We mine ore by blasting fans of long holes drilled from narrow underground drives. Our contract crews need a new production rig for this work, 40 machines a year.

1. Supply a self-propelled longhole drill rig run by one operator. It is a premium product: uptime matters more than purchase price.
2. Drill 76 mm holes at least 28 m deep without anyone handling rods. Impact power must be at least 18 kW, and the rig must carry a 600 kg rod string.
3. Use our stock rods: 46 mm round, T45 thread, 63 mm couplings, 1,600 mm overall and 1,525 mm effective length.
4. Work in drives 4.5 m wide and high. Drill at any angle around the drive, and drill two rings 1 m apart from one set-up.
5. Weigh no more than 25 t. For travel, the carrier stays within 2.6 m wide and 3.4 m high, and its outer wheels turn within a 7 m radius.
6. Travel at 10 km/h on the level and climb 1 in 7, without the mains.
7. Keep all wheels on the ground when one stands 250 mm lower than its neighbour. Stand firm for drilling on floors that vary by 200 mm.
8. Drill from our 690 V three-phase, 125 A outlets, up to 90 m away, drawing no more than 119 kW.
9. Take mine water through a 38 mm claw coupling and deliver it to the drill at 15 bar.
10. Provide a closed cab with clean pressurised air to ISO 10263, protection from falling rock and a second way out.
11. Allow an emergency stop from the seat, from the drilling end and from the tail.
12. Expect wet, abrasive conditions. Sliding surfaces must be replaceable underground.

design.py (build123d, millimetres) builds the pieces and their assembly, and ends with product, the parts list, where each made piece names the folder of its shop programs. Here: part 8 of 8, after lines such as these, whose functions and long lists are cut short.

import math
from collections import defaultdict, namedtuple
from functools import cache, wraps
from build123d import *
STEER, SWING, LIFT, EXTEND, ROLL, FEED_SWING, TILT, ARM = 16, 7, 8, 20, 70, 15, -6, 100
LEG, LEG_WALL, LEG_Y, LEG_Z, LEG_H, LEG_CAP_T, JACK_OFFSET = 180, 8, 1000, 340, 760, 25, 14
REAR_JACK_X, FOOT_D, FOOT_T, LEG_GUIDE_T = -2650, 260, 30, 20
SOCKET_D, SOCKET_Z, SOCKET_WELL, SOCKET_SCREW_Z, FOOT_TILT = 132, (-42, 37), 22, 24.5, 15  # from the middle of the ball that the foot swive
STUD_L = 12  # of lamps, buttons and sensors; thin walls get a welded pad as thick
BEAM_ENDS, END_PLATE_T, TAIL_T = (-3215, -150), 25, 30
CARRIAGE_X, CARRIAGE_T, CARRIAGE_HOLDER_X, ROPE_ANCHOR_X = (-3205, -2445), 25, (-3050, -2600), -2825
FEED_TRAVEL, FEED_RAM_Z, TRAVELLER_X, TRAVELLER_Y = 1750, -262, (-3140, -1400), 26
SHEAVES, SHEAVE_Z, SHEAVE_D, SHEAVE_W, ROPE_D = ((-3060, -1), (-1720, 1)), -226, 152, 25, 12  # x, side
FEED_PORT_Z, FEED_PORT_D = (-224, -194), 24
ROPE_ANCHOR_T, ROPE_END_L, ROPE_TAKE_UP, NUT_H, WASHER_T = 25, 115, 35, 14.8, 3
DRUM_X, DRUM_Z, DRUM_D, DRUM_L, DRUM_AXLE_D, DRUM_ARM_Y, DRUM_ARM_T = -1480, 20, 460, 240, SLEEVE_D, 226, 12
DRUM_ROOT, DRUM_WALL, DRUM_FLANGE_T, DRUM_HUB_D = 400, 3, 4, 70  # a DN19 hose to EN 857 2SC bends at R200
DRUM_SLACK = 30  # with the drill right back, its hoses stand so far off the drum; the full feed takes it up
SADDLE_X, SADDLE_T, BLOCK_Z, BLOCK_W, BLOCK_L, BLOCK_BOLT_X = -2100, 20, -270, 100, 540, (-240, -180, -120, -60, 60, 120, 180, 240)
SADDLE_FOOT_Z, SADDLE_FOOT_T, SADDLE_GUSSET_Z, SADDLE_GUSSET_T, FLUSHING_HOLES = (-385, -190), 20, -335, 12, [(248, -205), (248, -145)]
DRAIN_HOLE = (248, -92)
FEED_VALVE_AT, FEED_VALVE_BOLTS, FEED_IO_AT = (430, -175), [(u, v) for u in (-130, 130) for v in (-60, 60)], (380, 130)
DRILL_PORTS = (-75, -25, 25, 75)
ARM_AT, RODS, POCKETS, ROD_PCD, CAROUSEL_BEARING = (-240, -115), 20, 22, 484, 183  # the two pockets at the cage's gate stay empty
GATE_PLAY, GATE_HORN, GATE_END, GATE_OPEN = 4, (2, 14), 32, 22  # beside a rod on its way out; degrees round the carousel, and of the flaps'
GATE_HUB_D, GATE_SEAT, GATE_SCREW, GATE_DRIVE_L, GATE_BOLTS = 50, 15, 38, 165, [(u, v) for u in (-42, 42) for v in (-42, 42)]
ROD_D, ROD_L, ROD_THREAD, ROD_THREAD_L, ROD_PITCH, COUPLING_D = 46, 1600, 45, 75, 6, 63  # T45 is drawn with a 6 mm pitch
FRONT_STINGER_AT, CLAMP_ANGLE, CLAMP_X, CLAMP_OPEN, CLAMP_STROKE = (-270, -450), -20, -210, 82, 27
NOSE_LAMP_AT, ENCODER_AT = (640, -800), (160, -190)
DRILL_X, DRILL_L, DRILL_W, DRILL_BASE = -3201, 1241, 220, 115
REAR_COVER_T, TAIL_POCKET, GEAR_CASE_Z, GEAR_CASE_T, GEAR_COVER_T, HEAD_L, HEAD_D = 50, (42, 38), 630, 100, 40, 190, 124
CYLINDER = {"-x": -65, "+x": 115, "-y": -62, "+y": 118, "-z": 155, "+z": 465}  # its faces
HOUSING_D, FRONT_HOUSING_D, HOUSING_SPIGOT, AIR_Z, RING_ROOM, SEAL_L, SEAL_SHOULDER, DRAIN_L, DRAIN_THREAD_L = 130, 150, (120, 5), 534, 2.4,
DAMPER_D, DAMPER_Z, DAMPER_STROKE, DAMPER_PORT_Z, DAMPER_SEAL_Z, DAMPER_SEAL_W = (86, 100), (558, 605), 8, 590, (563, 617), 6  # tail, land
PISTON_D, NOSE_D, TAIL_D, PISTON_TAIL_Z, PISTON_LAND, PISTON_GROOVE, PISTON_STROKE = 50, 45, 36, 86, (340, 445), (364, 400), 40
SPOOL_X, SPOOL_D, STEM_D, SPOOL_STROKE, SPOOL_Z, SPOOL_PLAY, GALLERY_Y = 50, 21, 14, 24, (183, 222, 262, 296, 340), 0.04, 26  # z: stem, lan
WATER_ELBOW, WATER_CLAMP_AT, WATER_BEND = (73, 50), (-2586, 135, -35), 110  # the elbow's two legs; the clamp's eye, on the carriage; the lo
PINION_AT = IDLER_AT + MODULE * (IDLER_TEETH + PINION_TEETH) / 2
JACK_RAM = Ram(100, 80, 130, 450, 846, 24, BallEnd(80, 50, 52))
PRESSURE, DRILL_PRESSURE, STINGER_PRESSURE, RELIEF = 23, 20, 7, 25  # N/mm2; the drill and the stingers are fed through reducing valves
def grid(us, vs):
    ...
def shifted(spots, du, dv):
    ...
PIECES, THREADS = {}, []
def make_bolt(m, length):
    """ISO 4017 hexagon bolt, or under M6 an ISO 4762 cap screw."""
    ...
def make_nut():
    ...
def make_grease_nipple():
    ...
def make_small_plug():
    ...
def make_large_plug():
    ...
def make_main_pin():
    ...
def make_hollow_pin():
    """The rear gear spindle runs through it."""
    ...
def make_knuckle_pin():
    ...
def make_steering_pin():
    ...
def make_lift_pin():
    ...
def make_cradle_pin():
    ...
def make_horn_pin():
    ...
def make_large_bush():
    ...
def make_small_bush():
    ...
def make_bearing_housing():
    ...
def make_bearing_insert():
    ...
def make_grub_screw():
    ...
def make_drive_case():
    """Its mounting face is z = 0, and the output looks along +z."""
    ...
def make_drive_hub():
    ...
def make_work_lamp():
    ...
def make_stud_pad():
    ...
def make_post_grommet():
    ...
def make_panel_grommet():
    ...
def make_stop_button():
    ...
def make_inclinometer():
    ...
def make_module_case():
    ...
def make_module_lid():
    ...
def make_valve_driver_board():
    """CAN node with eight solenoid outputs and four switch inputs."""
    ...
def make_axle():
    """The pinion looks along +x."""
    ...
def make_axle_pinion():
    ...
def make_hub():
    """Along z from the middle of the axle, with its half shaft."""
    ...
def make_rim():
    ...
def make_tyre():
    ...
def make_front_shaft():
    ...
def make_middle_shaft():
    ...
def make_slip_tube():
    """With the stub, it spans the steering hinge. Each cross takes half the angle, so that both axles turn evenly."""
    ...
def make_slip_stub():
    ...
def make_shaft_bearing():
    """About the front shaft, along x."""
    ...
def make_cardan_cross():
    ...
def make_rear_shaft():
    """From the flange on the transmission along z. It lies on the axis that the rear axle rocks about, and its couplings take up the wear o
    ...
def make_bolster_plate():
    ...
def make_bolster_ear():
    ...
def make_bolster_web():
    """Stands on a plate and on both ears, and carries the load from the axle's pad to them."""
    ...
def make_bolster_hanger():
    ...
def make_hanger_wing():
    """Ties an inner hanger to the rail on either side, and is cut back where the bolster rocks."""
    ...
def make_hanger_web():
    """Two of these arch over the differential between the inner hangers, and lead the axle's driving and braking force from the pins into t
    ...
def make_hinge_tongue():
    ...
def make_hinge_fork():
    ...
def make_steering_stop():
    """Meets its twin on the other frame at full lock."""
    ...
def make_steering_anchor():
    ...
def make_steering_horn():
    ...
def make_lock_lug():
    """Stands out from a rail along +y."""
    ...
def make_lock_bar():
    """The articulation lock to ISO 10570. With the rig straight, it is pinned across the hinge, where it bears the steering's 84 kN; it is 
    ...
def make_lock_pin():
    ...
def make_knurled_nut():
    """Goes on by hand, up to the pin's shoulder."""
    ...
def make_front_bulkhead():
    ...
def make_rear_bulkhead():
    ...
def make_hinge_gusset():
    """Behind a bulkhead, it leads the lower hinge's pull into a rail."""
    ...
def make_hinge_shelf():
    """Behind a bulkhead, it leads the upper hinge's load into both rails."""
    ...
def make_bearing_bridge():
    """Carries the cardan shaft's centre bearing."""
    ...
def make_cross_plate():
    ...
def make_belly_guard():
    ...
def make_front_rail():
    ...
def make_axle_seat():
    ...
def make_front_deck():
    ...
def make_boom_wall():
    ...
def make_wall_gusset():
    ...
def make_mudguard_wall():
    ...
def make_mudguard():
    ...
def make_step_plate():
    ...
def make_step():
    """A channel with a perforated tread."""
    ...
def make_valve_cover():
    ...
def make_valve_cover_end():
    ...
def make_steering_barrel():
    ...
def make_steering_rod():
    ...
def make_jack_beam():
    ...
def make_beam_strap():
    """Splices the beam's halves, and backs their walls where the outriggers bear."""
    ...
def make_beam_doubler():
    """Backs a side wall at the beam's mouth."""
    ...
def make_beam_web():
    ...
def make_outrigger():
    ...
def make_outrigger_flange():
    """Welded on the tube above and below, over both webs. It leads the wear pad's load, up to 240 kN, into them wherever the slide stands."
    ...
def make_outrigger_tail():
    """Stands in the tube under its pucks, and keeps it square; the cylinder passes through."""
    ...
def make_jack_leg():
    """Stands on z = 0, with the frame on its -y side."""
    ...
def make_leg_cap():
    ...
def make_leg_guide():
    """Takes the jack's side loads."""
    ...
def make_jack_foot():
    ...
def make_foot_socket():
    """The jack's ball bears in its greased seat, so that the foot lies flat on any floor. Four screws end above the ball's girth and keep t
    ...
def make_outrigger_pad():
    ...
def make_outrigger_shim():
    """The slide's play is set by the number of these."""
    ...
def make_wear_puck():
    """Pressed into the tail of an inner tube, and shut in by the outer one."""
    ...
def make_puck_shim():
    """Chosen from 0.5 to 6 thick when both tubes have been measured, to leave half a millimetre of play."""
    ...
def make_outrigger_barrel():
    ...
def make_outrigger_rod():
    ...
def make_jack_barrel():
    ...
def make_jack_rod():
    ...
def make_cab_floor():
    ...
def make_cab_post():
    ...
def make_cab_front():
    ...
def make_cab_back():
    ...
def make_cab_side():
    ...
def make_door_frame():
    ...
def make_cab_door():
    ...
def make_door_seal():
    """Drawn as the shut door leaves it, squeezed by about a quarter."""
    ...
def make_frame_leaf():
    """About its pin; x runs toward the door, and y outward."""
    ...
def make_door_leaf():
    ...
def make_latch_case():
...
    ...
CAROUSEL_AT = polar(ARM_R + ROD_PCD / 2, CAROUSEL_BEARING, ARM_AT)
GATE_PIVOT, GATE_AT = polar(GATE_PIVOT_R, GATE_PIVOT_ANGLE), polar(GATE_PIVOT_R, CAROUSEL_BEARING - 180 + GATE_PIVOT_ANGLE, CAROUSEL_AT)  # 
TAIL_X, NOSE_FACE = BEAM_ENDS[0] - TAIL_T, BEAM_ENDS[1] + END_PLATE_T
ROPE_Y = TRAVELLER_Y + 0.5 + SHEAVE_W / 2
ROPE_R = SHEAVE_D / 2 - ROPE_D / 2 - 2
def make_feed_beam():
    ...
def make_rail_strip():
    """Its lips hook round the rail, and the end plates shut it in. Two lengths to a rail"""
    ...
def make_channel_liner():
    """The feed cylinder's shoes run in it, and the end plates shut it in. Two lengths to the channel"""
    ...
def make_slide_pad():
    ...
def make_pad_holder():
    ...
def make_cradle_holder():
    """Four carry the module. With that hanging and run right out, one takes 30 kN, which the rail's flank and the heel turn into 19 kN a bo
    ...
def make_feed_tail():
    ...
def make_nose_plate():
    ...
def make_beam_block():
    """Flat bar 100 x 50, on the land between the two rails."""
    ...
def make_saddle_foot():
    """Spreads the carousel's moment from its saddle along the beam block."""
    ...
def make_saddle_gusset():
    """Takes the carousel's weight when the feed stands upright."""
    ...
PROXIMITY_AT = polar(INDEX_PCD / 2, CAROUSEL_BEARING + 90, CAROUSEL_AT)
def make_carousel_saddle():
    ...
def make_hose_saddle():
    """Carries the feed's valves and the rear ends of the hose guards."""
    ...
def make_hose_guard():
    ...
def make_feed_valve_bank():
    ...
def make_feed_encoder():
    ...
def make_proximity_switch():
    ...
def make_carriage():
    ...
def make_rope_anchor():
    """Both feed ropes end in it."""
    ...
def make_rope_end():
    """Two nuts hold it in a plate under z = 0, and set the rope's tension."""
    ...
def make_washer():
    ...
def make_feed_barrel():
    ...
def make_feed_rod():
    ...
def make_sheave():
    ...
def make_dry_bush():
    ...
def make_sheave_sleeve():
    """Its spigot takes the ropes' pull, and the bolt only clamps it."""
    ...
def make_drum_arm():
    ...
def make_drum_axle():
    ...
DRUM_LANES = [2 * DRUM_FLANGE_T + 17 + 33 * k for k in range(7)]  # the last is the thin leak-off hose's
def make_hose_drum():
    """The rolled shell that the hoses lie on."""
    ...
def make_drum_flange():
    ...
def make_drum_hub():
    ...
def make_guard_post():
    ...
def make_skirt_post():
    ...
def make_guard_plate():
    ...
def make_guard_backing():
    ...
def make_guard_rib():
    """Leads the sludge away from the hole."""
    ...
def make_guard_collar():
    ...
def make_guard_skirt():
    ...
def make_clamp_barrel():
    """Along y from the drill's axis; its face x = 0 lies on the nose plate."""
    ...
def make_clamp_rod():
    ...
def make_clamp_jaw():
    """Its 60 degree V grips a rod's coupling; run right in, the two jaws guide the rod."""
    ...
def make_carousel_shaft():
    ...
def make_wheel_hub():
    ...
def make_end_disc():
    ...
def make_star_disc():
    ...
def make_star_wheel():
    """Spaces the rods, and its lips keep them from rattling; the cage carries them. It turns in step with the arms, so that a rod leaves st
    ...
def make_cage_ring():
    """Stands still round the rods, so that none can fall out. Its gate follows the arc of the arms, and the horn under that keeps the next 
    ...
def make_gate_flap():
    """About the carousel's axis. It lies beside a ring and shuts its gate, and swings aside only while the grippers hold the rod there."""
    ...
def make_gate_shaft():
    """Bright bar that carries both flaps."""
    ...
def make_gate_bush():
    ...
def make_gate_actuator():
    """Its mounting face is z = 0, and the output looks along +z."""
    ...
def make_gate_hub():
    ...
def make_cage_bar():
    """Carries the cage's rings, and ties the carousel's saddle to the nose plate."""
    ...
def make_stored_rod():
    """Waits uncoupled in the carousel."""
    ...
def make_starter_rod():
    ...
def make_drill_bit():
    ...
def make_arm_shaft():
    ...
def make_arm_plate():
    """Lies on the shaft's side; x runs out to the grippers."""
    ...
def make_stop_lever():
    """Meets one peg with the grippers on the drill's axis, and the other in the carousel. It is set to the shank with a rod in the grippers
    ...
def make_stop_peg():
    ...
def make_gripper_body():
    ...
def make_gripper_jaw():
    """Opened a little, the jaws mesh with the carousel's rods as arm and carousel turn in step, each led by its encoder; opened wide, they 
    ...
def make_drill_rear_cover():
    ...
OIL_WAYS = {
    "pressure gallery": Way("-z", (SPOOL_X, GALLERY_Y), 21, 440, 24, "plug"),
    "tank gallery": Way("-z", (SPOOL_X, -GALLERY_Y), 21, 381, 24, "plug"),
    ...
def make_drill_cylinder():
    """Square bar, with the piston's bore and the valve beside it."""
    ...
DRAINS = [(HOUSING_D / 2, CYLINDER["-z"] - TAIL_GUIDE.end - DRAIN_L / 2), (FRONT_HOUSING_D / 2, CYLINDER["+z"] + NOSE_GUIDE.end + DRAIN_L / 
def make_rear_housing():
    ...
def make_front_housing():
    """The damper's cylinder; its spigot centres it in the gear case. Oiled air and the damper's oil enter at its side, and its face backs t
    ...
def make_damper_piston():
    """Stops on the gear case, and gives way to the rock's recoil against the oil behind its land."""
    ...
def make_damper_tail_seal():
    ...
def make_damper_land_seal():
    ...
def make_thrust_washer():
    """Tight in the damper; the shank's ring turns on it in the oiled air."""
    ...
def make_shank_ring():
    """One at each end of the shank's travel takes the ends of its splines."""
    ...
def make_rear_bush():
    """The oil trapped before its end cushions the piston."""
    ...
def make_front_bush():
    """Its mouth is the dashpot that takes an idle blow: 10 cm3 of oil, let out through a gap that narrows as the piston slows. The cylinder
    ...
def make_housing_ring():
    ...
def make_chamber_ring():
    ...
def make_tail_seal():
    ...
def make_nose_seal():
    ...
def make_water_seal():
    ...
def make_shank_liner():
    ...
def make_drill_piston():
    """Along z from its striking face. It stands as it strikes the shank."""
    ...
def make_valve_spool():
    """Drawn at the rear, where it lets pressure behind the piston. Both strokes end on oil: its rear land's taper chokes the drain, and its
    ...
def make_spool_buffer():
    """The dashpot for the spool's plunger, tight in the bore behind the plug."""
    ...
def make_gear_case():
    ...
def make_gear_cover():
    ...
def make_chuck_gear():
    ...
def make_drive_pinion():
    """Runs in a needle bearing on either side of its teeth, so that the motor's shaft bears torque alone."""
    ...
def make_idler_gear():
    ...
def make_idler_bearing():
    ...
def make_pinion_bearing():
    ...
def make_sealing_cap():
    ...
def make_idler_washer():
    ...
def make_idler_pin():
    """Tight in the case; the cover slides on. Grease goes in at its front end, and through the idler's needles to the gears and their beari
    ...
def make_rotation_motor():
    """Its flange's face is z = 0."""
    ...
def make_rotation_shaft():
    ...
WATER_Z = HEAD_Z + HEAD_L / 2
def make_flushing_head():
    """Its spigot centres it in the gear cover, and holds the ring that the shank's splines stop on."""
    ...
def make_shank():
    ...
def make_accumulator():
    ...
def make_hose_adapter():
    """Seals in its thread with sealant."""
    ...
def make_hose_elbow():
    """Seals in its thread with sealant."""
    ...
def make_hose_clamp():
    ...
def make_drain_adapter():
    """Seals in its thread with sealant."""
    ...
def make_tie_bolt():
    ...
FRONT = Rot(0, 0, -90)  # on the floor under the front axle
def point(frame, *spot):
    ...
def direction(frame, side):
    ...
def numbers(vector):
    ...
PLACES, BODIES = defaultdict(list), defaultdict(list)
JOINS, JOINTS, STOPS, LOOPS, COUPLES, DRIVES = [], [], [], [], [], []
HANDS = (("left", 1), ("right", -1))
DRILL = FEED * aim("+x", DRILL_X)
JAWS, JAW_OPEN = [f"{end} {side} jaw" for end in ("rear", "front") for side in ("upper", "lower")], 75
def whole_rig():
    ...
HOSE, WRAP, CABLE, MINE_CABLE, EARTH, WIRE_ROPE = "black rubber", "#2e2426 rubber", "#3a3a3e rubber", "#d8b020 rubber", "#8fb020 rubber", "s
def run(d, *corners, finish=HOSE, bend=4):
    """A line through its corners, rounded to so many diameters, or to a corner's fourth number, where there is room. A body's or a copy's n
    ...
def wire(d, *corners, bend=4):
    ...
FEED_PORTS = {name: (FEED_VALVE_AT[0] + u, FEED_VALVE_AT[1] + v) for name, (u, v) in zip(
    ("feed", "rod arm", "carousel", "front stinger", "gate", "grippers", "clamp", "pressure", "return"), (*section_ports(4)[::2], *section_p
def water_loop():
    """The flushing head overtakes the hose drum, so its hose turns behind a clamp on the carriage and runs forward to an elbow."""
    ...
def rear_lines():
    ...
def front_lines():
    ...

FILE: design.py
def module_lines():
    m, (valve_y, valve_z) = "feed", FEED_VALVE_AT
    face = SADDLE_X - 175
    motor = [(132, 0), (132, PINION_AT + 40), (32, PINION_AT + 40)]  # close to the drill, so that they pass the saddle
    ports = [(WATER_Z, []), (AIR_Z, [(FRONT_HOUSING_D / 2 + 36, 0)]), (GEAR_CASE_Z - 85, motor), (GEAR_CASE_Z - 70, motor),
             *((w.at[1], [(CYLINDER["+x"] + 36, w.at[0])]) for w in OIL_WAYS.values() if w.fitting == "hose")]
    (tail, tail_z), (nose, nose_z) = DRAINS
    ports.append((tail_z, [(tail + 26, 0)]))
    for lane, d, out, (x, corners) in zip(DRUM_LANES, [30] * 6 + [14], (*FLUSHING_HOLES, *shifted(grid(DRILL_PORTS, [0]), *FEED_VALVE_AT), DRAIN_HOLE), ports):  # water, air, rotation, percussion and leak-off, over the drum
        at, r = DRUM_ARM_Y + 0.5 + lane - (30 - d) / 2, DRUM_ROOT / 2 + d / 2 + 1
        over = [(DRUM_X - 90, at, DRUM_Z - r), (DRUM_X + r + DRUM_SLACK, at, DRUM_Z - r), (DRUM_X + r + DRUM_SLACK, at, DRUM_Z + r), (DRUM_X - 90, at, DRUM_Z + r)]
        end = [(DRILL_X + x, at, corners[0][1]), *((DRILL_X + x, *c) for c in corners)] if corners else water_loop()
        yield run(d, m, (SADDLE_X, *out), (SADDLE_X + 120, *out), "traveller", *over, m, (SADDLE_X + 130, at, 0), "carriage", (SADDLE_X - 120, at, 0), *end, bend=r / d)
    yield run(12, "carriage", (DRILL_X + nose_z, nose + 26, 0), (DRILL_X + nose_z, 137, 0), (DRILL_X + nose_z, 137, 80), (DRILL_X + tail_z, 137, 80), (DRILL_X + tail_z, 137, 0), (DRILL_X + tail_z, tail + 26, 0))  # the nose seal's drain, teed into the tail seal's
    inlet = OIL_WAYS["inlet and front chamber"].at
    yield run(12, "carriage", (DRILL_X + inlet[1], CYLINDER["+x"] + 36, inlet[0]), (DRILL_X + inlet[1], 215, inlet[0]), (DRILL_X + DAMPER_PORT_Z, 215, 0), (DRILL_X + DAMPER_PORT_Z, FRONT_HOUSING_D / 2 + 36, 0))  # the damper, teed off the percussion's pressure
    for (x, side), end in zip(SHEAVES, BEAM_ENDS[::-1]):  # feed ropes
        y, turn = side * ROPE_Y, x + side * ROPE_R
        yield run(ROPE_D, "carriage", (ROPE_ANCHOR_X + side * (ROPE_ANCHOR_T / 2 + ROPE_END_L), y, SHEAVE_Z + ROPE_R), "traveller", (turn, y, SHEAVE_Z + ROPE_R), (turn, y, SHEAVE_Z - ROPE_R), m, (end + side * ROPE_END_L, y, SHEAVE_Z - ROPE_R), finish=WIRE_ROPE, bend=ROPE_R / ROPE_D)
    work = lambda name: (m, (face, *FEED_PORTS[name]), (face - 130, *FEED_PORTS[name]))
    for z in FEED_PORT_Z:  # both sides of the feed cylinder, through its rod
        yield run(20, *work("feed"), (-3150, 260, z + 20), (-3420, 200, z), (-3420, 0, z), (BEAM_ENDS[0], 0, z))
    yield run(24, *work("rod arm"), (-3200, 330, -100), (-3560, 150, 30), (-3430, -240, 130), (-3425, -240, -47))
    round_tail = lambda k: ((-3200, 340 + 30 * k, -130), (-3600 - 10 * k, 160, -60 - 30 * k), (-3600 - 10 * k, -430, -60 - 30 * k))  # clear of the cradle as the module slides
    y, z = CAROUSEL_AT
    yield run(24, *work("carousel"), *round_tail(0), (-3000, -520, 0), (-2480, y, 90), (SADDLE_X - 185, y, 90), (SADDLE_X - 185, y, z + 68))
    yield run(24, *work("front stinger"), *round_tail(2), (-3100, -400, -400), (-2480, *FRONT_STINGER_AT), (-2360, *FRONT_STINGER_AT))
    yield run(16, *work("gate"), *round_tail(4), (-3000, *GATE_AT), (SADDLE_X - GATE_DRIVE_L, *GATE_AT))
    yield run(22, *work("grippers"), *round_tail(1), (-3150, -400, -110), (-2900, -305, -110), (-1900, -305, -110), "Gripper body-1", (110, 10, -250), (110, 10, -45))
    yield run(22, "Gripper body-1", (110, 10, 45), "Gripper body-2", (110, 10, -45))
    yield run(22, *work("clamp"), (face - 130, 680, -200), (-1950, 680, -200), (-1700, 330, -280), (-420, 300, -280), (-380, 240, -90), (-270, 225, -80))
    yield run(22, m, (-270, 170, -60), (-350, 170, -60), (-350, 90, -115), (-350, -120, -115), (-350, -203, 74), (-270, -203, 74))
    yield run(1.5, m, (TAIL_X + STUD_L, *ENCODER_AT), "carriage", (CARRIAGE_X[0], *ENCODER_AT), finish=WIRE_ROPE)  # the encoder's draw wire
    gland = (m, (SADDLE_X - 21, 340, 150), (SADDLE_X - 32, 340, 190), (SADDLE_X - 32, 340, 300))
    yield wire(8, *gland, (-2350, 400, 250), (-2350, 400, -40), (-2195, 405, -20), (-2195, 405, valve_z + 105), bend=12)  # valves
    yield wire(8, *gland, (-2400, 380, 250), (-3200, 300, -150), (-3460, 260, ENCODER_AT[1]), (-3460, *ENCODER_AT), (TAIL_X - 100, *ENCODER_AT), bend=12)
    yield wire(8, *gland, (-2400, 450, 250), *round_tail(3), (-2400, *PROXIMITY_AT), (SADDLE_X - 30, *PROXIMITY_AT), bend=12)
    yield wire(8, m, (SADDLE_X - 30, *PROXIMITY_AT), (SADDLE_X - 150, *PROXIMITY_AT), (SADDLE_X - 150, y - 170, z), (SADDLE_X - 65, y - 60, z + 200), (SADDLE_X - 65, y, z + 200), (SADDLE_X - 65, y, z + 105), bend=6)  # the carousel's encoder
    yield wire(8, m, (SADDLE_X - 30, *PROXIMITY_AT), (SADDLE_X - 100, *PROXIMITY_AT), (SADDLE_X - 100, GATE_AT[0] - 110, GATE_AT[1] - 20), (SADDLE_X - 100, GATE_AT[0] - 110, GATE_AT[1] + 55), (SADDLE_X - 100, GATE_AT[0] - 22, GATE_AT[1] + 55))  # the gate's end switches
    yield wire(8, *gland, (-2400, 400, 250), (-3200, 350, -80), (-3580, 150, 60), (-3450, ARM_AT[0], 160), (TAIL_X - 65, ARM_AT[0], 160), (TAIL_X - 65, ARM_AT[0], ARM_AT[1] + 105), bend=12)  # the rod arm's
    yield wire(8, *gland, (-2200, 400, 260), (-2200, 640, 100), (-2000, 640, -300), (-1700, 270, -300), (-300, 270, -400), (-180, 560, -680), (-180, 609, -754), bend=12)  # lamp


def lines():
    return [*rear_lines(), *front_lines(), *module_lines()]


if __name__ == "__main__":
    order = whole_rig()
    assembly = Compound(children=[
        *[at * make_front_deck() for at in PLACES["Front deck"]],  # Front deck
        *[at * make_front_rail() for at in PLACES["Front rail"]],  # Front rail
        *[at * make_cross_plate() for at in PLACES["Cross plate"]],  # Cross plate
        *[at * make_front_bulkhead() for at in PLACES["Front bulkhead"]],  # Front bulkhead
        *[at * make_hinge_shelf() for at in PLACES["Hinge shelf"]],  # Hinge shelf
        *[at * make_boom_wall() for at in PLACES["Boom wall"]],  # Boom wall
        *[at * make_hinge_fork() for at in PLACES["Hinge fork"]],  # Hinge fork
        *[at * make_steering_stop() for at in PLACES["Steering stop"]],  # Steering stop
        *[at * make_bearing_bridge() for at in PLACES["Bearing bridge"]],  # Bearing bridge
        *[at * make_hinge_gusset() for at in PLACES["Hinge gusset"]],  # Hinge gusset
        *[at * make_jack_beam() for at in PLACES["Jack beam"]],  # Jack beam
        *[at * make_beam_web() for at in PLACES["Beam web"]],  # Beam web
        *[at * make_beam_strap() for at in PLACES["Beam strap"]],  # Beam strap
        *[at * make_beam_doubler() for at in PLACES["Beam doubler"]],  # Beam doubler
        *[at * make_axle_seat() for at in PLACES["Axle seat"]],  # Axle seat
        *[at * make_wall_gusset() for at in PLACES["Wall gusset"]],  # Wall gusset
        *[at * make_steering_anchor() for at in PLACES["Steering anchor"]],  # Steering anchor
        *[at * make_mudguard_wall() for at in PLACES["Mudguard wall"]],  # Mudguard wall
        *[at * make_mudguard() for at in PLACES["Mudguard"]],  # Mudguard
        *[at * make_step_plate() for at in PLACES["Step plate"]],  # Step plate
        *[at * make_step() for at in PLACES["Step"]],  # Step
        *[at * make_lock_lug() for at in PLACES["Lock lug"]],  # Lock lug
        *[at * make_lock_bar() for at in PLACES["Lock bar"]],  # Lock bar
        *[at * make_lock_pin() for at in PLACES["Lock pin"]],  # Lock pin
        *[at * make_knurled_nut() for at in PLACES["Knurled nut"]],  # Knurled nut
        *[at * make_hub() for at in PLACES["Hub"]],  # Hub
        *[at * make_axle_pinion() for at in PLACES["Axle pinion"]],  # Axle pinion
        *[at * make_axle() for at in PLACES["Axle"]],  # Axle
        *[at * make_outrigger_barrel() for at in PLACES["Outrigger barrel"]],  # Outrigger barrel
        *[at * make_outrigger_rod() for at in PLACES["Outrigger rod"]],  # Outrigger rod
        *[at * make_outrigger() for at in PLACES["Outrigger"]],  # Outrigger
        *[at * make_outrigger_tail() for at in PLACES["Outrigger tail"]],  # Outrigger tail
        *[at * make_outrigger_flange() for at in PLACES["Outrigger flange"]],  # Outrigger flange
        *[at * make_jack_leg() for at in PLACES["Jack leg"]],  # Jack leg
        *[at * make_leg_cap() for at in PLACES["Leg cap"]],  # Leg cap
        *[at * make_leg_guide() for at in PLACES["Leg guide"]],  # Leg guide
        *[at * make_puck_shim() for at in PLACES["Puck shim"]],  # Puck shim
        *[at * make_wear_puck() for at in PLACES["Wear puck"]],  # Wear puck
        *[at * make_outrigger_shim() for at in PLACES["Outrigger shim"]],  # Outrigger shim
        *[at * make_outrigger_pad() for at in PLACES["Outrigger pad"]],  # Outrigger pad
        *[at * make_jack_barrel() for at in PLACES["Jack barrel"]],  # Jack barrel
        *[at * make_jack_rod() for at in PLACES["Jack rod"]],  # Jack rod
        *[at * make_jack_foot() for at in PLACES["Jack foot"]],  # Jack foot
        *[at * make_foot_socket() for at in PLACES["Foot socket"]],  # Foot socket
        *[at * make_work_lamp() for at in PLACES["Work lamp"]],  # Work lamp
        *[at * make_slip_tube() for at in PLACES["Slip tube"]],  # Slip tube
        *[at * make_slip_stub() for at in PLACES["Slip stub"]],  # Slip stub
        *[at * make_front_shaft() for at in PLACES["Front shaft"]],  # Front shaft
        *[at * make_middle_shaft() for at in PLACES["Middle shaft"]],  # Middle shaft
        *[at * make_cardan_cross() for at in PLACES["Cardan cross"]],  # Cardan cross
        *[at * make_shaft_bearing() for at in PLACES["Shaft bearing"]],  # Shaft bearing
        *[at * make_steering_barrel() for at in PLACES["Steering barrel"]],  # Steering barrel
        *[at * make_steering_rod() for at in PLACES["Steering rod"]],  # Steering rod
        *[at * make_steering_pin() for at in PLACES["Steering pin"]],  # Steering pin
        *[at * make_rear_deck() for at in PLACES["Rear deck"]],  # Rear deck
        *[at * make_rear_rail() for at in PLACES["Rear rail"]],  # Rear rail
        *[at * make_rear_bulkhead() for at in PLACES["Rear bulkhead"]],  # Rear bulkhead
        *[at * make_tail_plate() for at in PLACES["Tail plate"]],  # Tail plate
        *[at * make_bumper() for at in PLACES["Bumper"]],  # Bumper
        *[at * make_hinge_tongue() for at in PLACES["Hinge tongue"]],  # Hinge tongue
        *[at * make_large_bush() for at in PLACES["Large bush"]],  # Large bush
        *[at * make_grease_nipple() for at in PLACES["Grease nipple"]],  # Grease nipple
        *[at * make_inlet_plate() for at in PLACES["Inlet plate"]],  # Inlet plate
        *[at * make_bolster_hanger() for at in PLACES["Bolster hanger"]],  # Bolster hanger
        *[at * make_hanger_web() for at in PLACES["Hanger web"]],  # Hanger web
        *[at * make_hanger_wing() for at in PLACES["Hanger wing"]],  # Hanger wing
        *[at * make_steering_horn() for at in PLACES["Steering horn"]],  # Steering horn
        *[at * make_reel_stand() for at in PLACES["Reel stand"]],  # Reel stand
        *[at * make_skirt() for at in PLACES["Skirt"]],  # Skirt
        *[at * make_wheel_well() for at in PLACES["Wheel well"]],  # Wheel well
        *[at * make_well_end() for at in PLACES["Well end"]],  # Well end
        *[at * make_corner_post() for at in PLACES["Corner post"]],  # Corner post
        *[at * make_body_post() for at in PLACES["Body post"]],  # Body post
        *[at * make_top_rail() for at in PLACES["Top rail"]],  # Top rail
        *[at * make_door_jamb() for at in PLACES["Door jamb"]],  # Door jamb
        *[at * make_bumper_cap() for at in PLACES["Bumper cap"]],  # Bumper cap
        *[at * make_marker_post() for at in PLACES["Marker post"]],  # Marker post
        *[at * make_post_cap() for at in PLACES["Post cap"]],  # Post cap
        *[at * make_stalk_lamp() for at in PLACES["Stalk lamp"]],  # Stalk lamp
        *[at * make_side_marker() for at in PLACES["Side marker"]],  # Side marker
        *[at * make_reflector() for at in PLACES["Reflector"]],  # Reflector
        *[at * make_water_inlet() for at in PLACES["Water inlet"]],  # Water inlet
        *[at * make_cable_plug() for at in PLACES["Cable plug"]],  # Cable plug
        *[at * make_bolster_plate() for at in PLACES["Bolster plate"]],  # Bolster plate
        *[at * make_bolster_ear() for at in PLACES["Bolster ear"]],  # Bolster ear
        *[at * make_bolster_web() for at in PLACES["Bolster web"]],  # Bolster web
        *[at * make_hollow_pin() for at in PLACES["Hollow pin"]],  # Hollow pin
        *[at * make_main_pin() for at in PLACES["Main pin"]],  # Main pin
        *[at * make_rear_shaft() for at in PLACES["Rear shaft"]],  # Rear shaft
        *[at * make_reel_shaft() for at in PLACES["Reel shaft"]],  # Reel shaft
        *[at * make_reel_flange() for at in PLACES["Reel flange"]],  # Reel flange
        *[at * make_reel_core() for at in PLACES["Reel core"]],  # Reel core
        *[at * make_trailing_cable() for at in PLACES["Trailing cable"]],  # Trailing cable
        *[at * make_slip_ring_case() for at in PLACES["Slip ring case"]],  # Slip ring case
        *[at * make_slip_ring_rotor() for at in PLACES["Slip ring rotor"]],  # Slip ring rotor
        *[at * make_drive_case() for at in PLACES["Drive case"]],  # Drive case
        *[at * make_drive_hub() for at in PLACES["Drive hub"]],  # Drive hub
        *[at * make_input_shaft() for at in PLACES["Input shaft"]],  # Input shaft
        *[at * make_lay_shaft() for at in PLACES["Lay shaft"]],  # Lay shaft
        *[at * make_output_shaft() for at in PLACES["Output shaft"]],  # Output shaft
        *[at * make_transmission() for at in PLACES["Transmission"]],  # Transmission
        *[at * make_engine_pump() for at in PLACES["Engine pump"]],  # Engine pump
        *[at * make_engine() for at in PLACES["Engine"]],  # Engine
        *[at * make_crankshaft() for at in PLACES["Crankshaft"]],  # Crankshaft
        *[at * make_engine_mount() for at in PLACES["Engine mount"]],  # Engine mount
        *[at * make_radiator() for at in PLACES["Radiator"]],  # Radiator
        *[at * make_gearbox_cooler() for at in PLACES["Gearbox cooler"]],  # Gearbox cooler
        *[at * make_booster() for at in PLACES["Booster"]],  # Booster
        *[at * make_batteries() for at in PLACES["Batteries"]],  # Batteries
        *[at * make_oil_cooler() for at in PLACES["Oil cooler"]],  # Oil cooler
        *[at * make_air_filter() for at in PLACES["Air filter"]],  # Air filter
        *[at * make_lubricator() for at in PLACES["Lubricator"]],  # Lubricator
        *[at * make_valve_bank() for at in PLACES["Valve bank"]],  # Valve bank
        *[at * make_flushing_valve() for at in PLACES["Flushing valve"]],  # Flushing valve
        *[at * make_compressor() for at in PLACES["Compressor"]],  # Compressor
        *[at * make_cabinet() for at in PLACES["Cabinet"]],  # Cabinet
        *[at * make_pack_motor() for at in PLACES["Pack motor"]],  # Pack motor
        *[at * make_pack_rotor() for at in PLACES["Pack rotor"]],  # Pack rotor
        *[at * make_pumps() for at in PLACES["Pumps"]],  # Pumps
        *[at * make_pump_shaft() for at in PLACES["Pump shaft"]],  # Pump shaft
        *[at * make_module_case() for at in PLACES["Module case"]],  # Module case
        *[at * make_valve_driver_board() for at in PLACES["Valve driver board"]],  # Valve driver board
        *[at * make_module_lid() for at in PLACES["Module lid"]],  # Module lid
        *[at * make_belly_guard() for at in PLACES["Belly guard"]],  # Belly guard
        *[at * make_engine_wall() for at in PLACES["Engine wall"]],  # Engine wall
        *[at * make_tail_wall() for at in PLACES["Tail wall"]],  # Tail wall
        *[at * make_stud_pad() for at in PLACES["Stud pad"]],  # Stud pad
        *[at * make_stop_button() for at in PLACES["Stop button"]],  # Stop button
        *[at * make_panel_grommet() for at in PLACES["Panel grommet"]],  # Panel grommet
        *[at * make_rear_panel() for at in PLACES["Rear panel"]],  # Rear panel
        *[at * make_arch_panel() for at in PLACES["Arch panel"]],  # Arch panel
        *[at * make_side_door() for at in PLACES["Side door"]],  # Side door
        *[at * make_latch_case() for at in PLACES["Latch case"]],  # Latch case
        *[at * make_latch_handle() for at in PLACES["Latch handle"]],  # Latch handle
        *[at * make_door_leaf() for at in PLACES["Door leaf"]],  # Door leaf
        *[at * make_frame_leaf() for at in PLACES["Frame leaf"]],  # Frame leaf
        *[at * make_side_door_tongue() for at in PLACES["Side door tongue"]],  # Side door tongue
        *[at * make_nut() for at in PLACES["Nut"]],  # Nut
        *[at * make_front_hood() for at in PLACES["Front hood"]],  # Front hood
        *[at * make_beacon() for at in PLACES["Beacon"]],  # Beacon
        *[at * make_rear_hood() for at in PLACES["Rear hood"]],  # Rear hood
        *[at * make_cable_guide() for at in PLACES["Cable guide"]],  # Cable guide
        *[at * make_oil_tank_back() for at in PLACES["Oil tank back"]],  # Oil tank back
        *[at * make_oil_tank_shell() for at in PLACES["Oil tank shell"]],  # Oil tank shell
        *[at * make_tank_floor() for at in PLACES["Tank floor"]],  # Tank floor
        *[at * make_tank_top() for at in PLACES["Tank top"]],  # Tank top
        *[at * make_small_plug() for at in PLACES["Small plug"]],  # Small plug
        *[at * make_suction_spigot() for at in PLACES["Suction spigot"]],  # Suction spigot
        *[at * make_return_filter() for at in PLACES["Return filter"]],  # Return filter
        *[at * make_filter_hood() for at in PLACES["Filter hood"]],  # Filter hood
        *[at * make_filter_hood_foot() for at in PLACES["Filter hood foot"]],  # Filter hood foot
        *[at * make_filter_hood_lid() for at in PLACES["Filter hood lid"]],  # Filter hood lid
        *[at * make_fuel_tank_back() for at in PLACES["Fuel tank back"]],  # Fuel tank back
        *[at * make_fuel_tank_shell() for at in PLACES["Fuel tank shell"]],  # Fuel tank shell
        *[at * make_fuel_filler() for at in PLACES["Fuel filler"]],  # Fuel filler
        *[at * make_brake_valve() for at in PLACES["Brake valve"]],  # Brake valve
        *[at * make_valve_cover() for at in PLACES["Valve cover"]],  # Valve cover
        *[at * make_valve_cover_end() for at in PLACES["Valve cover end"]],  # Valve cover end
        *[at * make_sounder() for at in PLACES["Sounder"]],  # Sounder
        *[at * make_cab_floor() for at in PLACES["Cab floor"]],  # Cab floor
        *[at * make_cab_post() for at in PLACES["Cab post"]],  # Cab post
        *[at * make_cab_back() for at in PLACES["Cab back"]],  # Cab back
        *[at * make_cab_front() for at in PLACES["Cab front"]],  # Cab front
        *[at * make_cab_side() for at in PLACES["Cab side"]],  # Cab side
        *[at * make_door_frame() for at in PLACES["Door frame"]],  # Door frame
        *[at * make_cab_roof() for at in PLACES["Cab roof"]],  # Cab roof
        *[at * make_roof_guard() for at in PLACES["Roof guard"]],  # Roof guard
        *[at * make_handrail() for at in PLACES["Handrail"]],  # Handrail
        *[at * make_windscreen() for at in PLACES["Windscreen"]],  # Windscreen
        *[at * make_side_pane() for at in PLACES["Side pane"]],  # Side pane
        *[at * make_console() for at in PLACES["Console"]],  # Console
        *[at * make_air_unit() for at in PLACES["Air unit"]],  # Air unit
        *[at * make_seat() for at in PLACES["Seat"]],  # Seat
        *[at * make_escape_hammer() for at in PLACES["Escape hammer"]],  # Escape hammer
        *[at * make_door_seal() for at in PLACES["Door seal"]],  # Door seal
        *[at * make_cab_door() for at in PLACES["Cab door"]],  # Cab door
        *[at * make_cab_door_tongue() for at in PLACES["Cab door tongue"]],  # Cab door tongue
        *[at * make_door_grip() for at in PLACES["Door grip"]],  # Door grip
        *[at * make_visor() for at in PLACES["Visor"]],  # Visor
        *[at * make_wiper_motor() for at in PLACES["Wiper motor"]],  # Wiper motor
        *[at * make_wiper_arm() for at in PLACES["Wiper arm"]],  # Wiper arm
        *[at * make_post_grommet() for at in PLACES["Post grommet"]],  # Post grommet
        *[at * make_cab_mount() for at in PLACES["Cab mount"]],  # Cab mount
        *[at * make_boom_base() for at in PLACES["Boom base"]],  # Boom base
        *[at * make_swing_lug() for at in PLACES["Swing lug"]],  # Swing lug
        *[at * make_swing_web() for at in PLACES["Swing web"]],  # Swing web
        *[at * make_knuckle_lug() for at in PLACES["Knuckle lug"]],  # Knuckle lug
        *[at * make_knuckle_web() for at in PLACES["Knuckle web"]],  # Knuckle web
        *[at * make_outer_tube() for at in PLACES["Outer tube"]],  # Outer tube
        *[at * make_boom_end() for at in PLACES["Boom end"]],  # Boom end
        *[at * make_boom_collar() for at in PLACES["Boom collar"]],  # Boom collar
        *[at * make_boom_back() for at in PLACES["Boom back"]],  # Boom back
        *[at * make_belly_plate() for at in PLACES["Belly plate"]],  # Belly plate
        *[at * make_root_plate() for at in PLACES["Root plate"]],  # Root plate
        *[at * make_boom_lug() for at in PLACES["Boom lug"]],  # Boom lug
        *[at * make_hose_eye() for at in PLACES["Hose eye"]],  # Hose eye
        *[at * make_inner_tube() for at in PLACES["Inner tube"]],  # Inner tube
        *[at * make_tip_flange() for at in PLACES["Tip flange"]],  # Tip flange
        *[at * make_inner_tail() for at in PLACES["Inner tail"]],  # Inner tail
        *[at * make_dowel() for at in PLACES["Dowel"]],  # Dowel
        *[at * make_telescope_barrel() for at in PLACES["Telescope barrel"]],  # Telescope barrel
        *[at * make_telescope_rod() for at in PLACES["Telescope rod"]],  # Telescope rod
        *[at * make_rotary_output() for at in PLACES["Rotary output"]],  # Rotary output
        *[at * make_rotary_housing() for at in PLACES["Rotary housing"]],  # Rotary housing
        *[at * make_boom_shim() for at in PLACES["Boom shim"]],  # Boom shim
        *[at * make_boom_pad() for at in PLACES["Boom pad"]],  # Boom pad
        *[at * make_inclinometer() for at in PLACES["Inclinometer"]],  # Inclinometer
        *[at * make_cross_ear() for at in PLACES["Cross ear"]],  # Cross ear
        *[at * make_cross_cheek() for at in PLACES["Cross cheek"]],  # Cross cheek
        *[at * make_lift_pin() for at in PLACES["Lift pin"]],  # Lift pin
        *[at * make_lift_barrel() for at in PLACES["Lift barrel"]],  # Lift barrel
        *[at * make_lift_rod() for at in PLACES["Lift rod"]],  # Lift rod
        *[at * make_eye_ball() for at in PLACES["Eye ball"]],  # Eye ball
        *[at * make_knuckle_pin() for at in PLACES["Knuckle pin"]],  # Knuckle pin
        *[at * make_knuckle_tongue() for at in PLACES["Knuckle tongue"]],  # Knuckle tongue
        *[at * make_knuckle_cheek() for at in PLACES["Knuckle cheek"]],  # Knuckle cheek
        *[at * make_knuckle_back() for at in PLACES["Knuckle back"]],  # Knuckle back
        *[at * make_small_bush() for at in PLACES["Small bush"]],  # Small bush
        *[at * make_elbow_back() for at in PLACES["Elbow back"]],  # Elbow back
        *[at * make_elbow_top() for at in PLACES["Elbow top"]],  # Elbow top
        *[at * make_elbow_cheek() for at in PLACES["Elbow cheek"]],  # Elbow cheek
        *[at * make_elbow_cover() for at in PLACES["Elbow cover"]],  # Elbow cover
        *[at * make_junction_box() for at in PLACES["Junction box"]],  # Junction box
        *[at * make_bracket_disc() for at in PLACES["Bracket disc"]],  # Bracket disc
        *[at * make_bracket_cheek() for at in PLACES["Bracket cheek"]],  # Bracket cheek
        *[at * make_cradle_head() for at in PLACES["Cradle head"]],  # Cradle head
        *[at * make_cradle_side() for at in PLACES["Cradle side"]],  # Cradle side
        *[at * make_cradle_tail() for at in PLACES["Cradle tail"]],  # Cradle tail
        *[at * make_cradle_rib() for at in PLACES["Cradle rib"]],  # Cradle rib
        *[at * make_cradle_floor() for at in PLACES["Cradle floor"]],  # Cradle floor
        *[at * make_cradle_strip() for at in PLACES["Cradle strip"]],  # Cradle strip
        *[at * make_tilt_lug() for at in PLACES["Tilt lug"]],  # Tilt lug
        *[at * make_cylinder_boss() for at in PLACES["Cylinder boss"]],  # Cylinder boss
        *[at * make_stinger_bracket() for at in PLACES["Stinger bracket"]],  # Stinger bracket
        *[at * make_stinger_stay() for at in PLACES["Stinger stay"]],  # Stinger stay
        *[at * make_tilt_barrel() for at in PLACES["Tilt barrel"]],  # Tilt barrel
        *[at * make_tilt_rod() for at in PLACES["Tilt rod"]],  # Tilt rod
        *[at * make_cradle_pin() for at in PLACES["Cradle pin"]],  # Cradle pin
        *[at * make_slide_barrel() for at in PLACES["Slide barrel"]],  # Slide barrel
        *[at * make_slide_rod() for at in PLACES["Slide rod"]],  # Slide rod
        *[at * make_rear_stinger_barrel() for at in PLACES["Rear stinger barrel"]],  # Rear stinger barrel
        *[at * make_rear_stinger_rod() for at in PLACES["Rear stinger rod"]],  # Rear stinger rod
        *[at * make_stinger_foot() for at in PLACES["Stinger foot"]],  # Stinger foot
        *[at * make_horn_pin() for at in PLACES["Horn pin"]],  # Horn pin
        *[at * make_feed_beam() for at in PLACES["Feed beam"]],  # Feed beam
        *[at * make_rail_strip() for at in PLACES["Rail strip"]],  # Rail strip
        *[at * make_channel_liner() for at in PLACES["Channel liner"]],  # Channel liner
        *[at * make_cradle_holder() for at in PLACES["Cradle holder"]],  # Cradle holder
        *[at * make_pad_holder() for at in PLACES["Pad holder"]],  # Pad holder
        *[at * make_slide_pad() for at in PLACES["Slide pad"]],  # Slide pad
        *[at * make_feed_barrel() for at in PLACES["Feed barrel"]],  # Feed barrel
        *[at * make_feed_rod() for at in PLACES["Feed rod"]],  # Feed rod
        *[at * make_sheave() for at in PLACES["Sheave"]],  # Sheave
        *[at * make_dry_bush() for at in PLACES["Dry bush"]],  # Dry bush
        *[at * make_sheave_sleeve() for at in PLACES["Sheave sleeve"]],  # Sheave sleeve

        *[at * make_drum_arm() for at in PLACES["Drum arm"]],  # Drum arm
        *[at * make_drum_hub() for at in PLACES["Drum hub"]],  # Drum hub
        *[at * make_drum_flange() for at in PLACES["Drum flange"]],  # Drum flange
        *[at * make_hose_drum() for at in PLACES["Hose drum"]],  # Hose drum
        *[at * make_drum_axle() for at in PLACES["Drum axle"]],  # Drum axle
        *[at * make_carriage() for at in PLACES["Carriage"]],  # Carriage
        *[at * make_rope_anchor() for at in PLACES["Rope anchor"]],  # Rope anchor
        *[at * make_rope_end() for at in PLACES["Rope end"]],  # Rope end
        *[at * make_hose_clamp() for at in PLACES["Hose clamp"]],  # Hose clamp
        *[at * make_gear_case() for at in PLACES["Gear case"]],  # Gear case
        *[at * make_pinion_bearing() for at in PLACES["Pinion bearing"]],  # Pinion bearing
        *[at * make_idler_pin() for at in PLACES["Idler pin"]],  # Idler pin
        *[at * make_rotation_motor() for at in PLACES["Rotation motor"]],  # Rotation motor
        *[at * make_rotation_shaft() for at in PLACES["Rotation shaft"]],  # Rotation shaft
        *[at * make_drive_pinion() for at in PLACES["Drive pinion"]],  # Drive pinion
        *[at * make_idler_washer() for at in PLACES["Idler washer"]],  # Idler washer
        *[at * make_idler_gear() for at in PLACES["Idler gear"]],  # Idler gear
        *[at * make_idler_bearing() for at in PLACES["Idler bearing"]],  # Idler bearing
        *[at * make_chuck_gear() for at in PLACES["Chuck gear"]],  # Chuck gear
        *[at * make_gear_cover() for at in PLACES["Gear cover"]],  # Gear cover
        *[at * make_sealing_cap() for at in PLACES["Sealing cap"]],  # Sealing cap
        *[at * make_shank() for at in PLACES["Shank"]],  # Shank
        *[at * make_shank_ring() for at in PLACES["Shank ring"]],  # Shank ring
        *[at * make_flushing_head() for at in PLACES["Flushing head"]],  # Flushing head
        *[at * make_shank_liner() for at in PLACES["Shank liner"]],  # Shank liner
        *[at * make_water_seal() for at in PLACES["Water seal"]],  # Water seal
        *[at * make_damper_piston() for at in PLACES["Damper piston"]],  # Damper piston
        *[at * make_thrust_washer() for at in PLACES["Thrust washer"]],  # Thrust washer
        *[at * make_damper_tail_seal() for at in PLACES["Damper tail seal"]],  # Damper tail seal
        *[at * make_damper_land_seal() for at in PLACES["Damper land seal"]],  # Damper land seal
        *[at * make_front_housing() for at in PLACES["Front housing"]],  # Front housing
        *[at * make_nose_seal() for at in PLACES["Nose seal"]],  # Nose seal
        *[at * make_front_bush() for at in PLACES["Front bush"]],  # Front bush
        *[at * make_housing_ring() for at in PLACES["Housing ring"]],  # Housing ring
        *[at * make_chamber_ring() for at in PLACES["Chamber ring"]],  # Chamber ring
        *[at * make_drill_cylinder() for at in PLACES["Drill cylinder"]],  # Drill cylinder
        *[at * make_valve_spool() for at in PLACES["Valve spool"]],  # Valve spool
        *[at * make_spool_buffer() for at in PLACES["Spool buffer"]],  # Spool buffer
        *[at * make_large_plug() for at in PLACES["Large plug"]],  # Large plug
        *[at * make_drill_piston() for at in PLACES["Drill piston"]],  # Drill piston
        *[at * make_rear_housing() for at in PLACES["Rear housing"]],  # Rear housing
        *[at * make_tail_seal() for at in PLACES["Tail seal"]],  # Tail seal
        *[at * make_rear_bush() for at in PLACES["Rear bush"]],  # Rear bush
        *[at * make_drill_rear_cover() for at in PLACES["Drill rear cover"]],  # Drill rear cover
        *[at * make_tie_bolt() for at in PLACES["Tie bolt"]],  # Tie bolt
        *[at * make_hose_adapter() for at in PLACES["Hose adapter"]],  # Hose adapter
        *[at * make_drain_adapter() for at in PLACES["Drain adapter"]],  # Drain adapter
        *[at * make_hose_elbow() for at in PLACES["Hose elbow"]],  # Hose elbow
        *[at * make_accumulator() for at in PLACES["Accumulator"]],  # Accumulator
        *[at * make_starter_rod() for at in PLACES["Starter rod"]],  # Starter rod
        *[at * make_drill_bit() for at in PLACES["Drill bit"]],  # Drill bit
        *[at * make_feed_tail() for at in PLACES["Feed tail"]],  # Feed tail
        *[at * make_stop_peg() for at in PLACES["Stop peg"]],  # Stop peg
        *[at * make_feed_encoder() for at in PLACES["Feed encoder"]],  # Feed encoder
        *[at * make_beam_block() for at in PLACES["Beam block"]],  # Beam block
        *[at * make_hose_saddle() for at in PLACES["Hose saddle"]],  # Hose saddle
        *[at * make_washer() for at in PLACES["Washer"]],  # Washer
        *[at * make_saddle_foot() for at in PLACES["Saddle foot"]],  # Saddle foot
        *[at * make_carousel_saddle() for at in PLACES["Carousel saddle"]],  # Carousel saddle
        *[at * make_saddle_gusset() for at in PLACES["Saddle gusset"]],  # Saddle gusset
        *[at * make_hose_guard() for at in PLACES["Hose guard"]],  # Hose guard
        *[at * make_feed_valve_bank() for at in PLACES["Feed valve bank"]],  # Feed valve bank
        *[at * make_proximity_switch() for at in PLACES["Proximity switch"]],  # Proximity switch
        *[at * make_arm_shaft() for at in PLACES["Arm shaft"]],  # Arm shaft
        *[at * make_arm_plate() for at in PLACES["Arm plate"]],  # Arm plate
        *[at * make_stop_lever() for at in PLACES["Stop lever"]],  # Stop lever
        *[at * make_gripper_body() for at in PLACES["Gripper body"]],  # Gripper body
        *[at * make_gripper_jaw() for at in PLACES["Gripper jaw"]],  # Gripper jaw
        *[at * make_carousel_shaft() for at in PLACES["Carousel shaft"]],  # Carousel shaft
        *[at * make_wheel_hub() for at in PLACES["Wheel hub"]],  # Wheel hub
        *[at * make_end_disc() for at in PLACES["End disc"]],  # End disc
        *[at * make_star_disc() for at in PLACES["Star disc"]],  # Star disc
        *[at * make_star_wheel() for at in PLACES["Star wheel"]],  # Star wheel
        *[at * make_stored_rod() for at in PLACES["Stored rod"]],  # Stored rod
        *[at * make_cage_ring() for at in PLACES["Cage ring"]],  # Cage ring
        *[at * make_cage_bar() for at in PLACES["Cage bar"]],  # Cage bar
        *[at * make_gate_actuator() for at in PLACES["Gate actuator"]],  # Gate actuator
        *[at * make_gate_hub() for at in PLACES["Gate hub"]],  # Gate hub
        *[at * make_gate_shaft() for at in PLACES["Gate shaft"]],  # Gate shaft
        *[at * make_gate_flap() for at in PLACES["Gate flap"]],  # Gate flap
        *[at * make_gate_bush() for at in PLACES["Gate bush"]],  # Gate bush
        *[at * make_nose_plate() for at in PLACES["Nose plate"]],  # Nose plate
        *[at * make_guard_post() for at in PLACES["Guard post"]],  # Guard post
        *[at * make_skirt_post() for at in PLACES["Skirt post"]],  # Skirt post
        *[at * make_bearing_housing() for at in PLACES["Bearing housing"]],  # Bearing housing
        *[at * make_bearing_insert() for at in PLACES["Bearing insert"]],  # Bearing insert
        *[at * make_clamp_barrel() for at in PLACES["Clamp barrel"]],  # Clamp barrel
        *[at * make_clamp_rod() for at in PLACES["Clamp rod"]],  # Clamp rod
        *[at * make_clamp_jaw() for at in PLACES["Clamp jaw"]],  # Clamp jaw
        *[at * make_grub_screw() for at in PLACES["Grub screw"]],  # Grub screw
        *[at * make_front_stinger_barrel() for at in PLACES["Front stinger barrel"]],  # Front stinger barrel
        *[at * make_front_stinger_rod() for at in PLACES["Front stinger rod"]],  # Front stinger rod
        *[at * make_guard_backing() for at in PLACES["Guard backing"]],  # Guard backing
        *[at * make_guard_skirt() for at in PLACES["Guard skirt"]],  # Guard skirt
        *[at * make_guard_plate() for at in PLACES["Guard plate"]],  # Guard plate
        *[at * make_guard_collar() for at in PLACES["Guard collar"]],  # Guard collar
        *[at * make_guard_rib() for at in PLACES["Guard rib"]],  # Guard rib
        *[at * make_rim() for at in PLACES["Rim"]],  # Rim
        *[at * make_tyre() for at in PLACES["Tyre"]],  # Tyre
        *[at * make_bolt(3, 8) for at in PLACES["Screw M3x8"]],  # Screw M3x8
        *[at * make_bolt(4, 12) for at in PLACES["Screw M4x12"]],  # Screw M4x12
        *[at * make_bolt(8, 12) for at in PLACES["Bolt M8x12"]],  # Bolt M8x12
        *[at * make_bolt(8, 16) for at in PLACES["Bolt M8x16"]],  # Bolt M8x16
        *[at * make_bolt(8, 20) for at in PLACES["Bolt M8x20"]],  # Bolt M8x20
        *[at * make_bolt(8, 22) for at in PLACES["Bolt M8x22"]],  # Bolt M8x22
        *[at * make_bolt(8, 25) for at in PLACES["Bolt M8x25"]],  # Bolt M8x25
        *[at * make_bolt(10, 20) for at in PLACES["Bolt M10x20"]],  # Bolt M10x20
        *[at * make_bolt(10, 25) for at in PLACES["Bolt M10x25"]],  # Bolt M10x25
        *[at * make_bolt(10, 30) for at in PLACES["Bolt M10x30"]],  # Bolt M10x30
        *[at * make_bolt(10, 35) for at in PLACES["Bolt M10x35"]],  # Bolt M10x35
        *[at * make_bolt(12, 25) for at in PLACES["Bolt M12x25"]],  # Bolt M12x25
        *[at * make_bolt(12, 30) for at in PLACES["Bolt M12x30"]],  # Bolt M12x30
        *[at * make_bolt(12, 35) for at in PLACES["Bolt M12x35"]],  # Bolt M12x35
        *[at * make_bolt(12, 40) for at in PLACES["Bolt M12x40"]],  # Bolt M12x40
        *[at * make_bolt(12, 45) for at in PLACES["Bolt M12x45"]],  # Bolt M12x45
        *[at * make_bolt(12, 50) for at in PLACES["Bolt M12x50"]],  # Bolt M12x50
        *[at * make_bolt(16, 30) for at in PLACES["Bolt M16x30"]],  # Bolt M16x30
        *[at * make_bolt(16, 35) for at in PLACES["Bolt M16x35"]],  # Bolt M16x35
        *[at * make_bolt(16, 40) for at in PLACES["Bolt M16x40"]],  # Bolt M16x40
        *[at * make_bolt(16, 45) for at in PLACES["Bolt M16x45"]],  # Bolt M16x45
        *[at * make_bolt(16, 50) for at in PLACES["Bolt M16x50"]],  # Bolt M16x50
        *[at * make_bolt(16, 55) for at in PLACES["Bolt M16x55"]],  # Bolt M16x55
        *[at * make_bolt(16, 60) for at in PLACES["Bolt M16x60"]],  # Bolt M16x60
        *[at * make_bolt(16, 70) for at in PLACES["Bolt M16x70"]],  # Bolt M16x70
        *[at * make_bolt(16, 140) for at in PLACES["Bolt M16x140"]],  # Bolt M16x140
        *[at * make_bolt(16, 160) for at in PLACES["Bolt M16x160"]],  # Bolt M16x160
        *[at * make_bolt(20, 40) for at in PLACES["Bolt M20x40"]],  # Bolt M20x40
        *[at * make_bolt(20, 45) for at in PLACES["Bolt M20x45"]],  # Bolt M20x45
        *[at * make_bolt(20, 55) for at in PLACES["Bolt M20x55"]],  # Bolt M20x55
        *[at * make_bolt(20, 70) for at in PLACES["Bolt M20x70"]],  # Bolt M20x70
        *[at * make_bolt(20, 80) for at in PLACES["Bolt M20x80"]],  # Bolt M20x80
        *[at * make_bolt(24, 55) for at in PLACES["Bolt M24x55"]],  # Bolt M24x55
        *[at * make_bolt(24, 70) for at in PLACES["Bolt M24x70"]],  # Bolt M24x70
    ])
    inlet, outlet = (numbers(point(DRILL, CYLINDER["+x"] + 30, *w.at)) for w in OIL_WAYS.values() if w.fitting == "hose")
    chamber = numbers(point(DRILL, 0, -(PISTON_D + TAIL_D) / 4, PISTON_LAND[0] - 20))
    product = {
        "name": "Underground longhole drill rig",
        "yearly": 40,

        "pieces": {label: PIECES[label] for label in PLACES},
        "bodies": dict(BODIES),
        "joins": JOINS,
        "joints": JOINTS,
        "stops": STOPS,
        "loops": LOOPS,
        "couples": COUPLES,
        "drives": DRIVES,
        "tools": [{"on": "Drill bit-1", "at": numbers(point(DRILL, 0, 0, DRILL_L + ROD_L - 20)), "payload_kg": 600}],
        "rolls": {"along": numbers(direction(FRONT, "+x")), "wheels": [["front left wheel", "Tyre-1"], ["front right wheel", "Tyre-2"]], "driven_by": "front right wheel"},
        # Rails. 690 V 3~ 125 A: plug, trailing cable, slip ring, the cabinet's breaker; a star-delta starter feeds the 90 kW motor (690 V in delta), and contactors the booster and the compressor.
        # The pilot core runs with them to the cabinet's monitor. Each of these cables has an earth core, and each frame its own earth stud.
        # 24 V 80 A: the cabinet's supply, the alternator and the batteries (200 A fuse) feed the starter and the fuse rail: the console (CAN master) and, at 7.5 A each, the three driver modules.
        # The cabinet takes the rear stop button and feeds beacon and markers. The console takes the stop buttons of cab, jack beam and cradle and switches the wiper and the work lamps, on cores of their own in the modules' cables.
        # Rear module: main valves, flushing valves, shank lubricator, the reel's encoder. Feed module: feed valves, feed encoder, the encoders of rod arm and carousel, carousel switch, the gate's two switches.
        # The console's throttle, key switch and gear selector reach the engine's control unit (15 A, through the safety relay) and the gearbox's (3 A) over CAN. The cab's air unit has a 40 A fuse and a cable of its own.
        # At standstill the console holds the gearbox in neutral until the sensors on boom and wrist show a stowed pose within 2.6 m; its held button lets the rig creep out if a sensor fails.
        # Front module: boom valves, brake valve, the horn and reversing alarm, the inclinometers on boom and cradle, the slewing units' encoders by the wrist's junction box, the stroke sensors of lift (they give the swing too), telescope, tilt and slide.
        # Each module's output takes 0.8 A and feeds two spool actuators of 0.3 A, which take their orders from the CAN bus. Brakes are spring-applied and lifted by oil.
        # The five stop buttons lie in series with the safety relay, which drops the motor's contactor, the engine's fuel valve, the brake valve's solenoid and the modules' output rail.
        # Oil on mains, 230 bar 250 l/min, relief at 250: tank, pumps, the three valve banks, cooler, filter. Each cylinder and motor has a section of its own, and a twin hose that is drawn as one
        # Oil on diesel, 100 l/min: tank, engine pump, brake valve; from there to both axles' brakes, the console's steering unit and its cylinders, and on to the same banks for reel, jacks and boom.
        # The drill's seals drain to the tank by a hose of their own. The gearbox's charge pump sends the converter's oil through the cooler on the radiator.
        # Water: inlet, booster, flushing valve, oil cooler, drill. Air: compressor, flushing valve, lubricator, drill.
        "cables": lines(),
        "order": order,
        "show": [
            {"move": {"steer": -STEER, "roll": 500}, "seconds": 1},
            {"move": {"left outrigger": 350, "right outrigger": 350, "swing": -SWING, "lift": 4, "telescope": 500}, "seconds": 0.8},
            {"move": {**{f"{end} {hand} jack": LEG_Z + LEG_H - JACK_RAM.closed + SOCKET_Z[0] - FOOT_T for end in ("front", "rear") for hand, _ in HANDS}, "roll-over": 90 - ROLL, "feed swing": 78 - FEED_SWING, "tilt": -TILT}, "seconds": 1.2},
            {"move": {"module slide": 300, "rear stinger": 1500, "front stinger": 400, "percussion": -PISTON_STROKE, "spool": SPOOL_STROKE}, "seconds": 0.7},
            {"move": {"feed cylinder": FEED_TRAVEL / 2, "rotation": 1080, "percussion": 0, "spool": 0}, "seconds": 1.8, "steady": True},
            {"move": {"left clamp jaw": CLAMP_OPEN - COUPLING_D, "right clamp jaw": CLAMP_OPEN - COUPLING_D, "carousel": 180 / POCKETS, **dict.fromkeys(JAWS, 20)}, "seconds": 0.5},
            {"move": {"rod gate": GATE_OPEN, "rod arm": 50}, "seconds": 0.4},
        ],
        "carries": [{"on": ["Seat-1"], "newtons": 1000}, {"on": ["Step-1"], "newtons": 1500}],
        "spec": {
            "grams": 22100000, "volts": 690, "watts": 119000,
            "flows": [{"of": "water", "bar": 15, "in": numbers(point(DRILL, HEAD_D / 2 + WATER_ELBOW[0], 0, WATER_Z - WATER_ELBOW[1] + 6)), "out": numbers(point(DRILL, 0, 0, DRILL_L - 5)), "bore": 5},
                      {"of": "oil", "bar": 10 * DRILL_PRESSURE, "in": inlet, "out": chamber, "open": {"spool": 0}, "shut": {"spool": SPOOL_STROKE}, "bore": 6},
                      {"of": "oil", "bar": 10, "in": chamber, "out": outlet, "open": {"spool": SPOOL_STROKE}, "shut": {"spool": 0}, "bore": 6}],
        },
    }
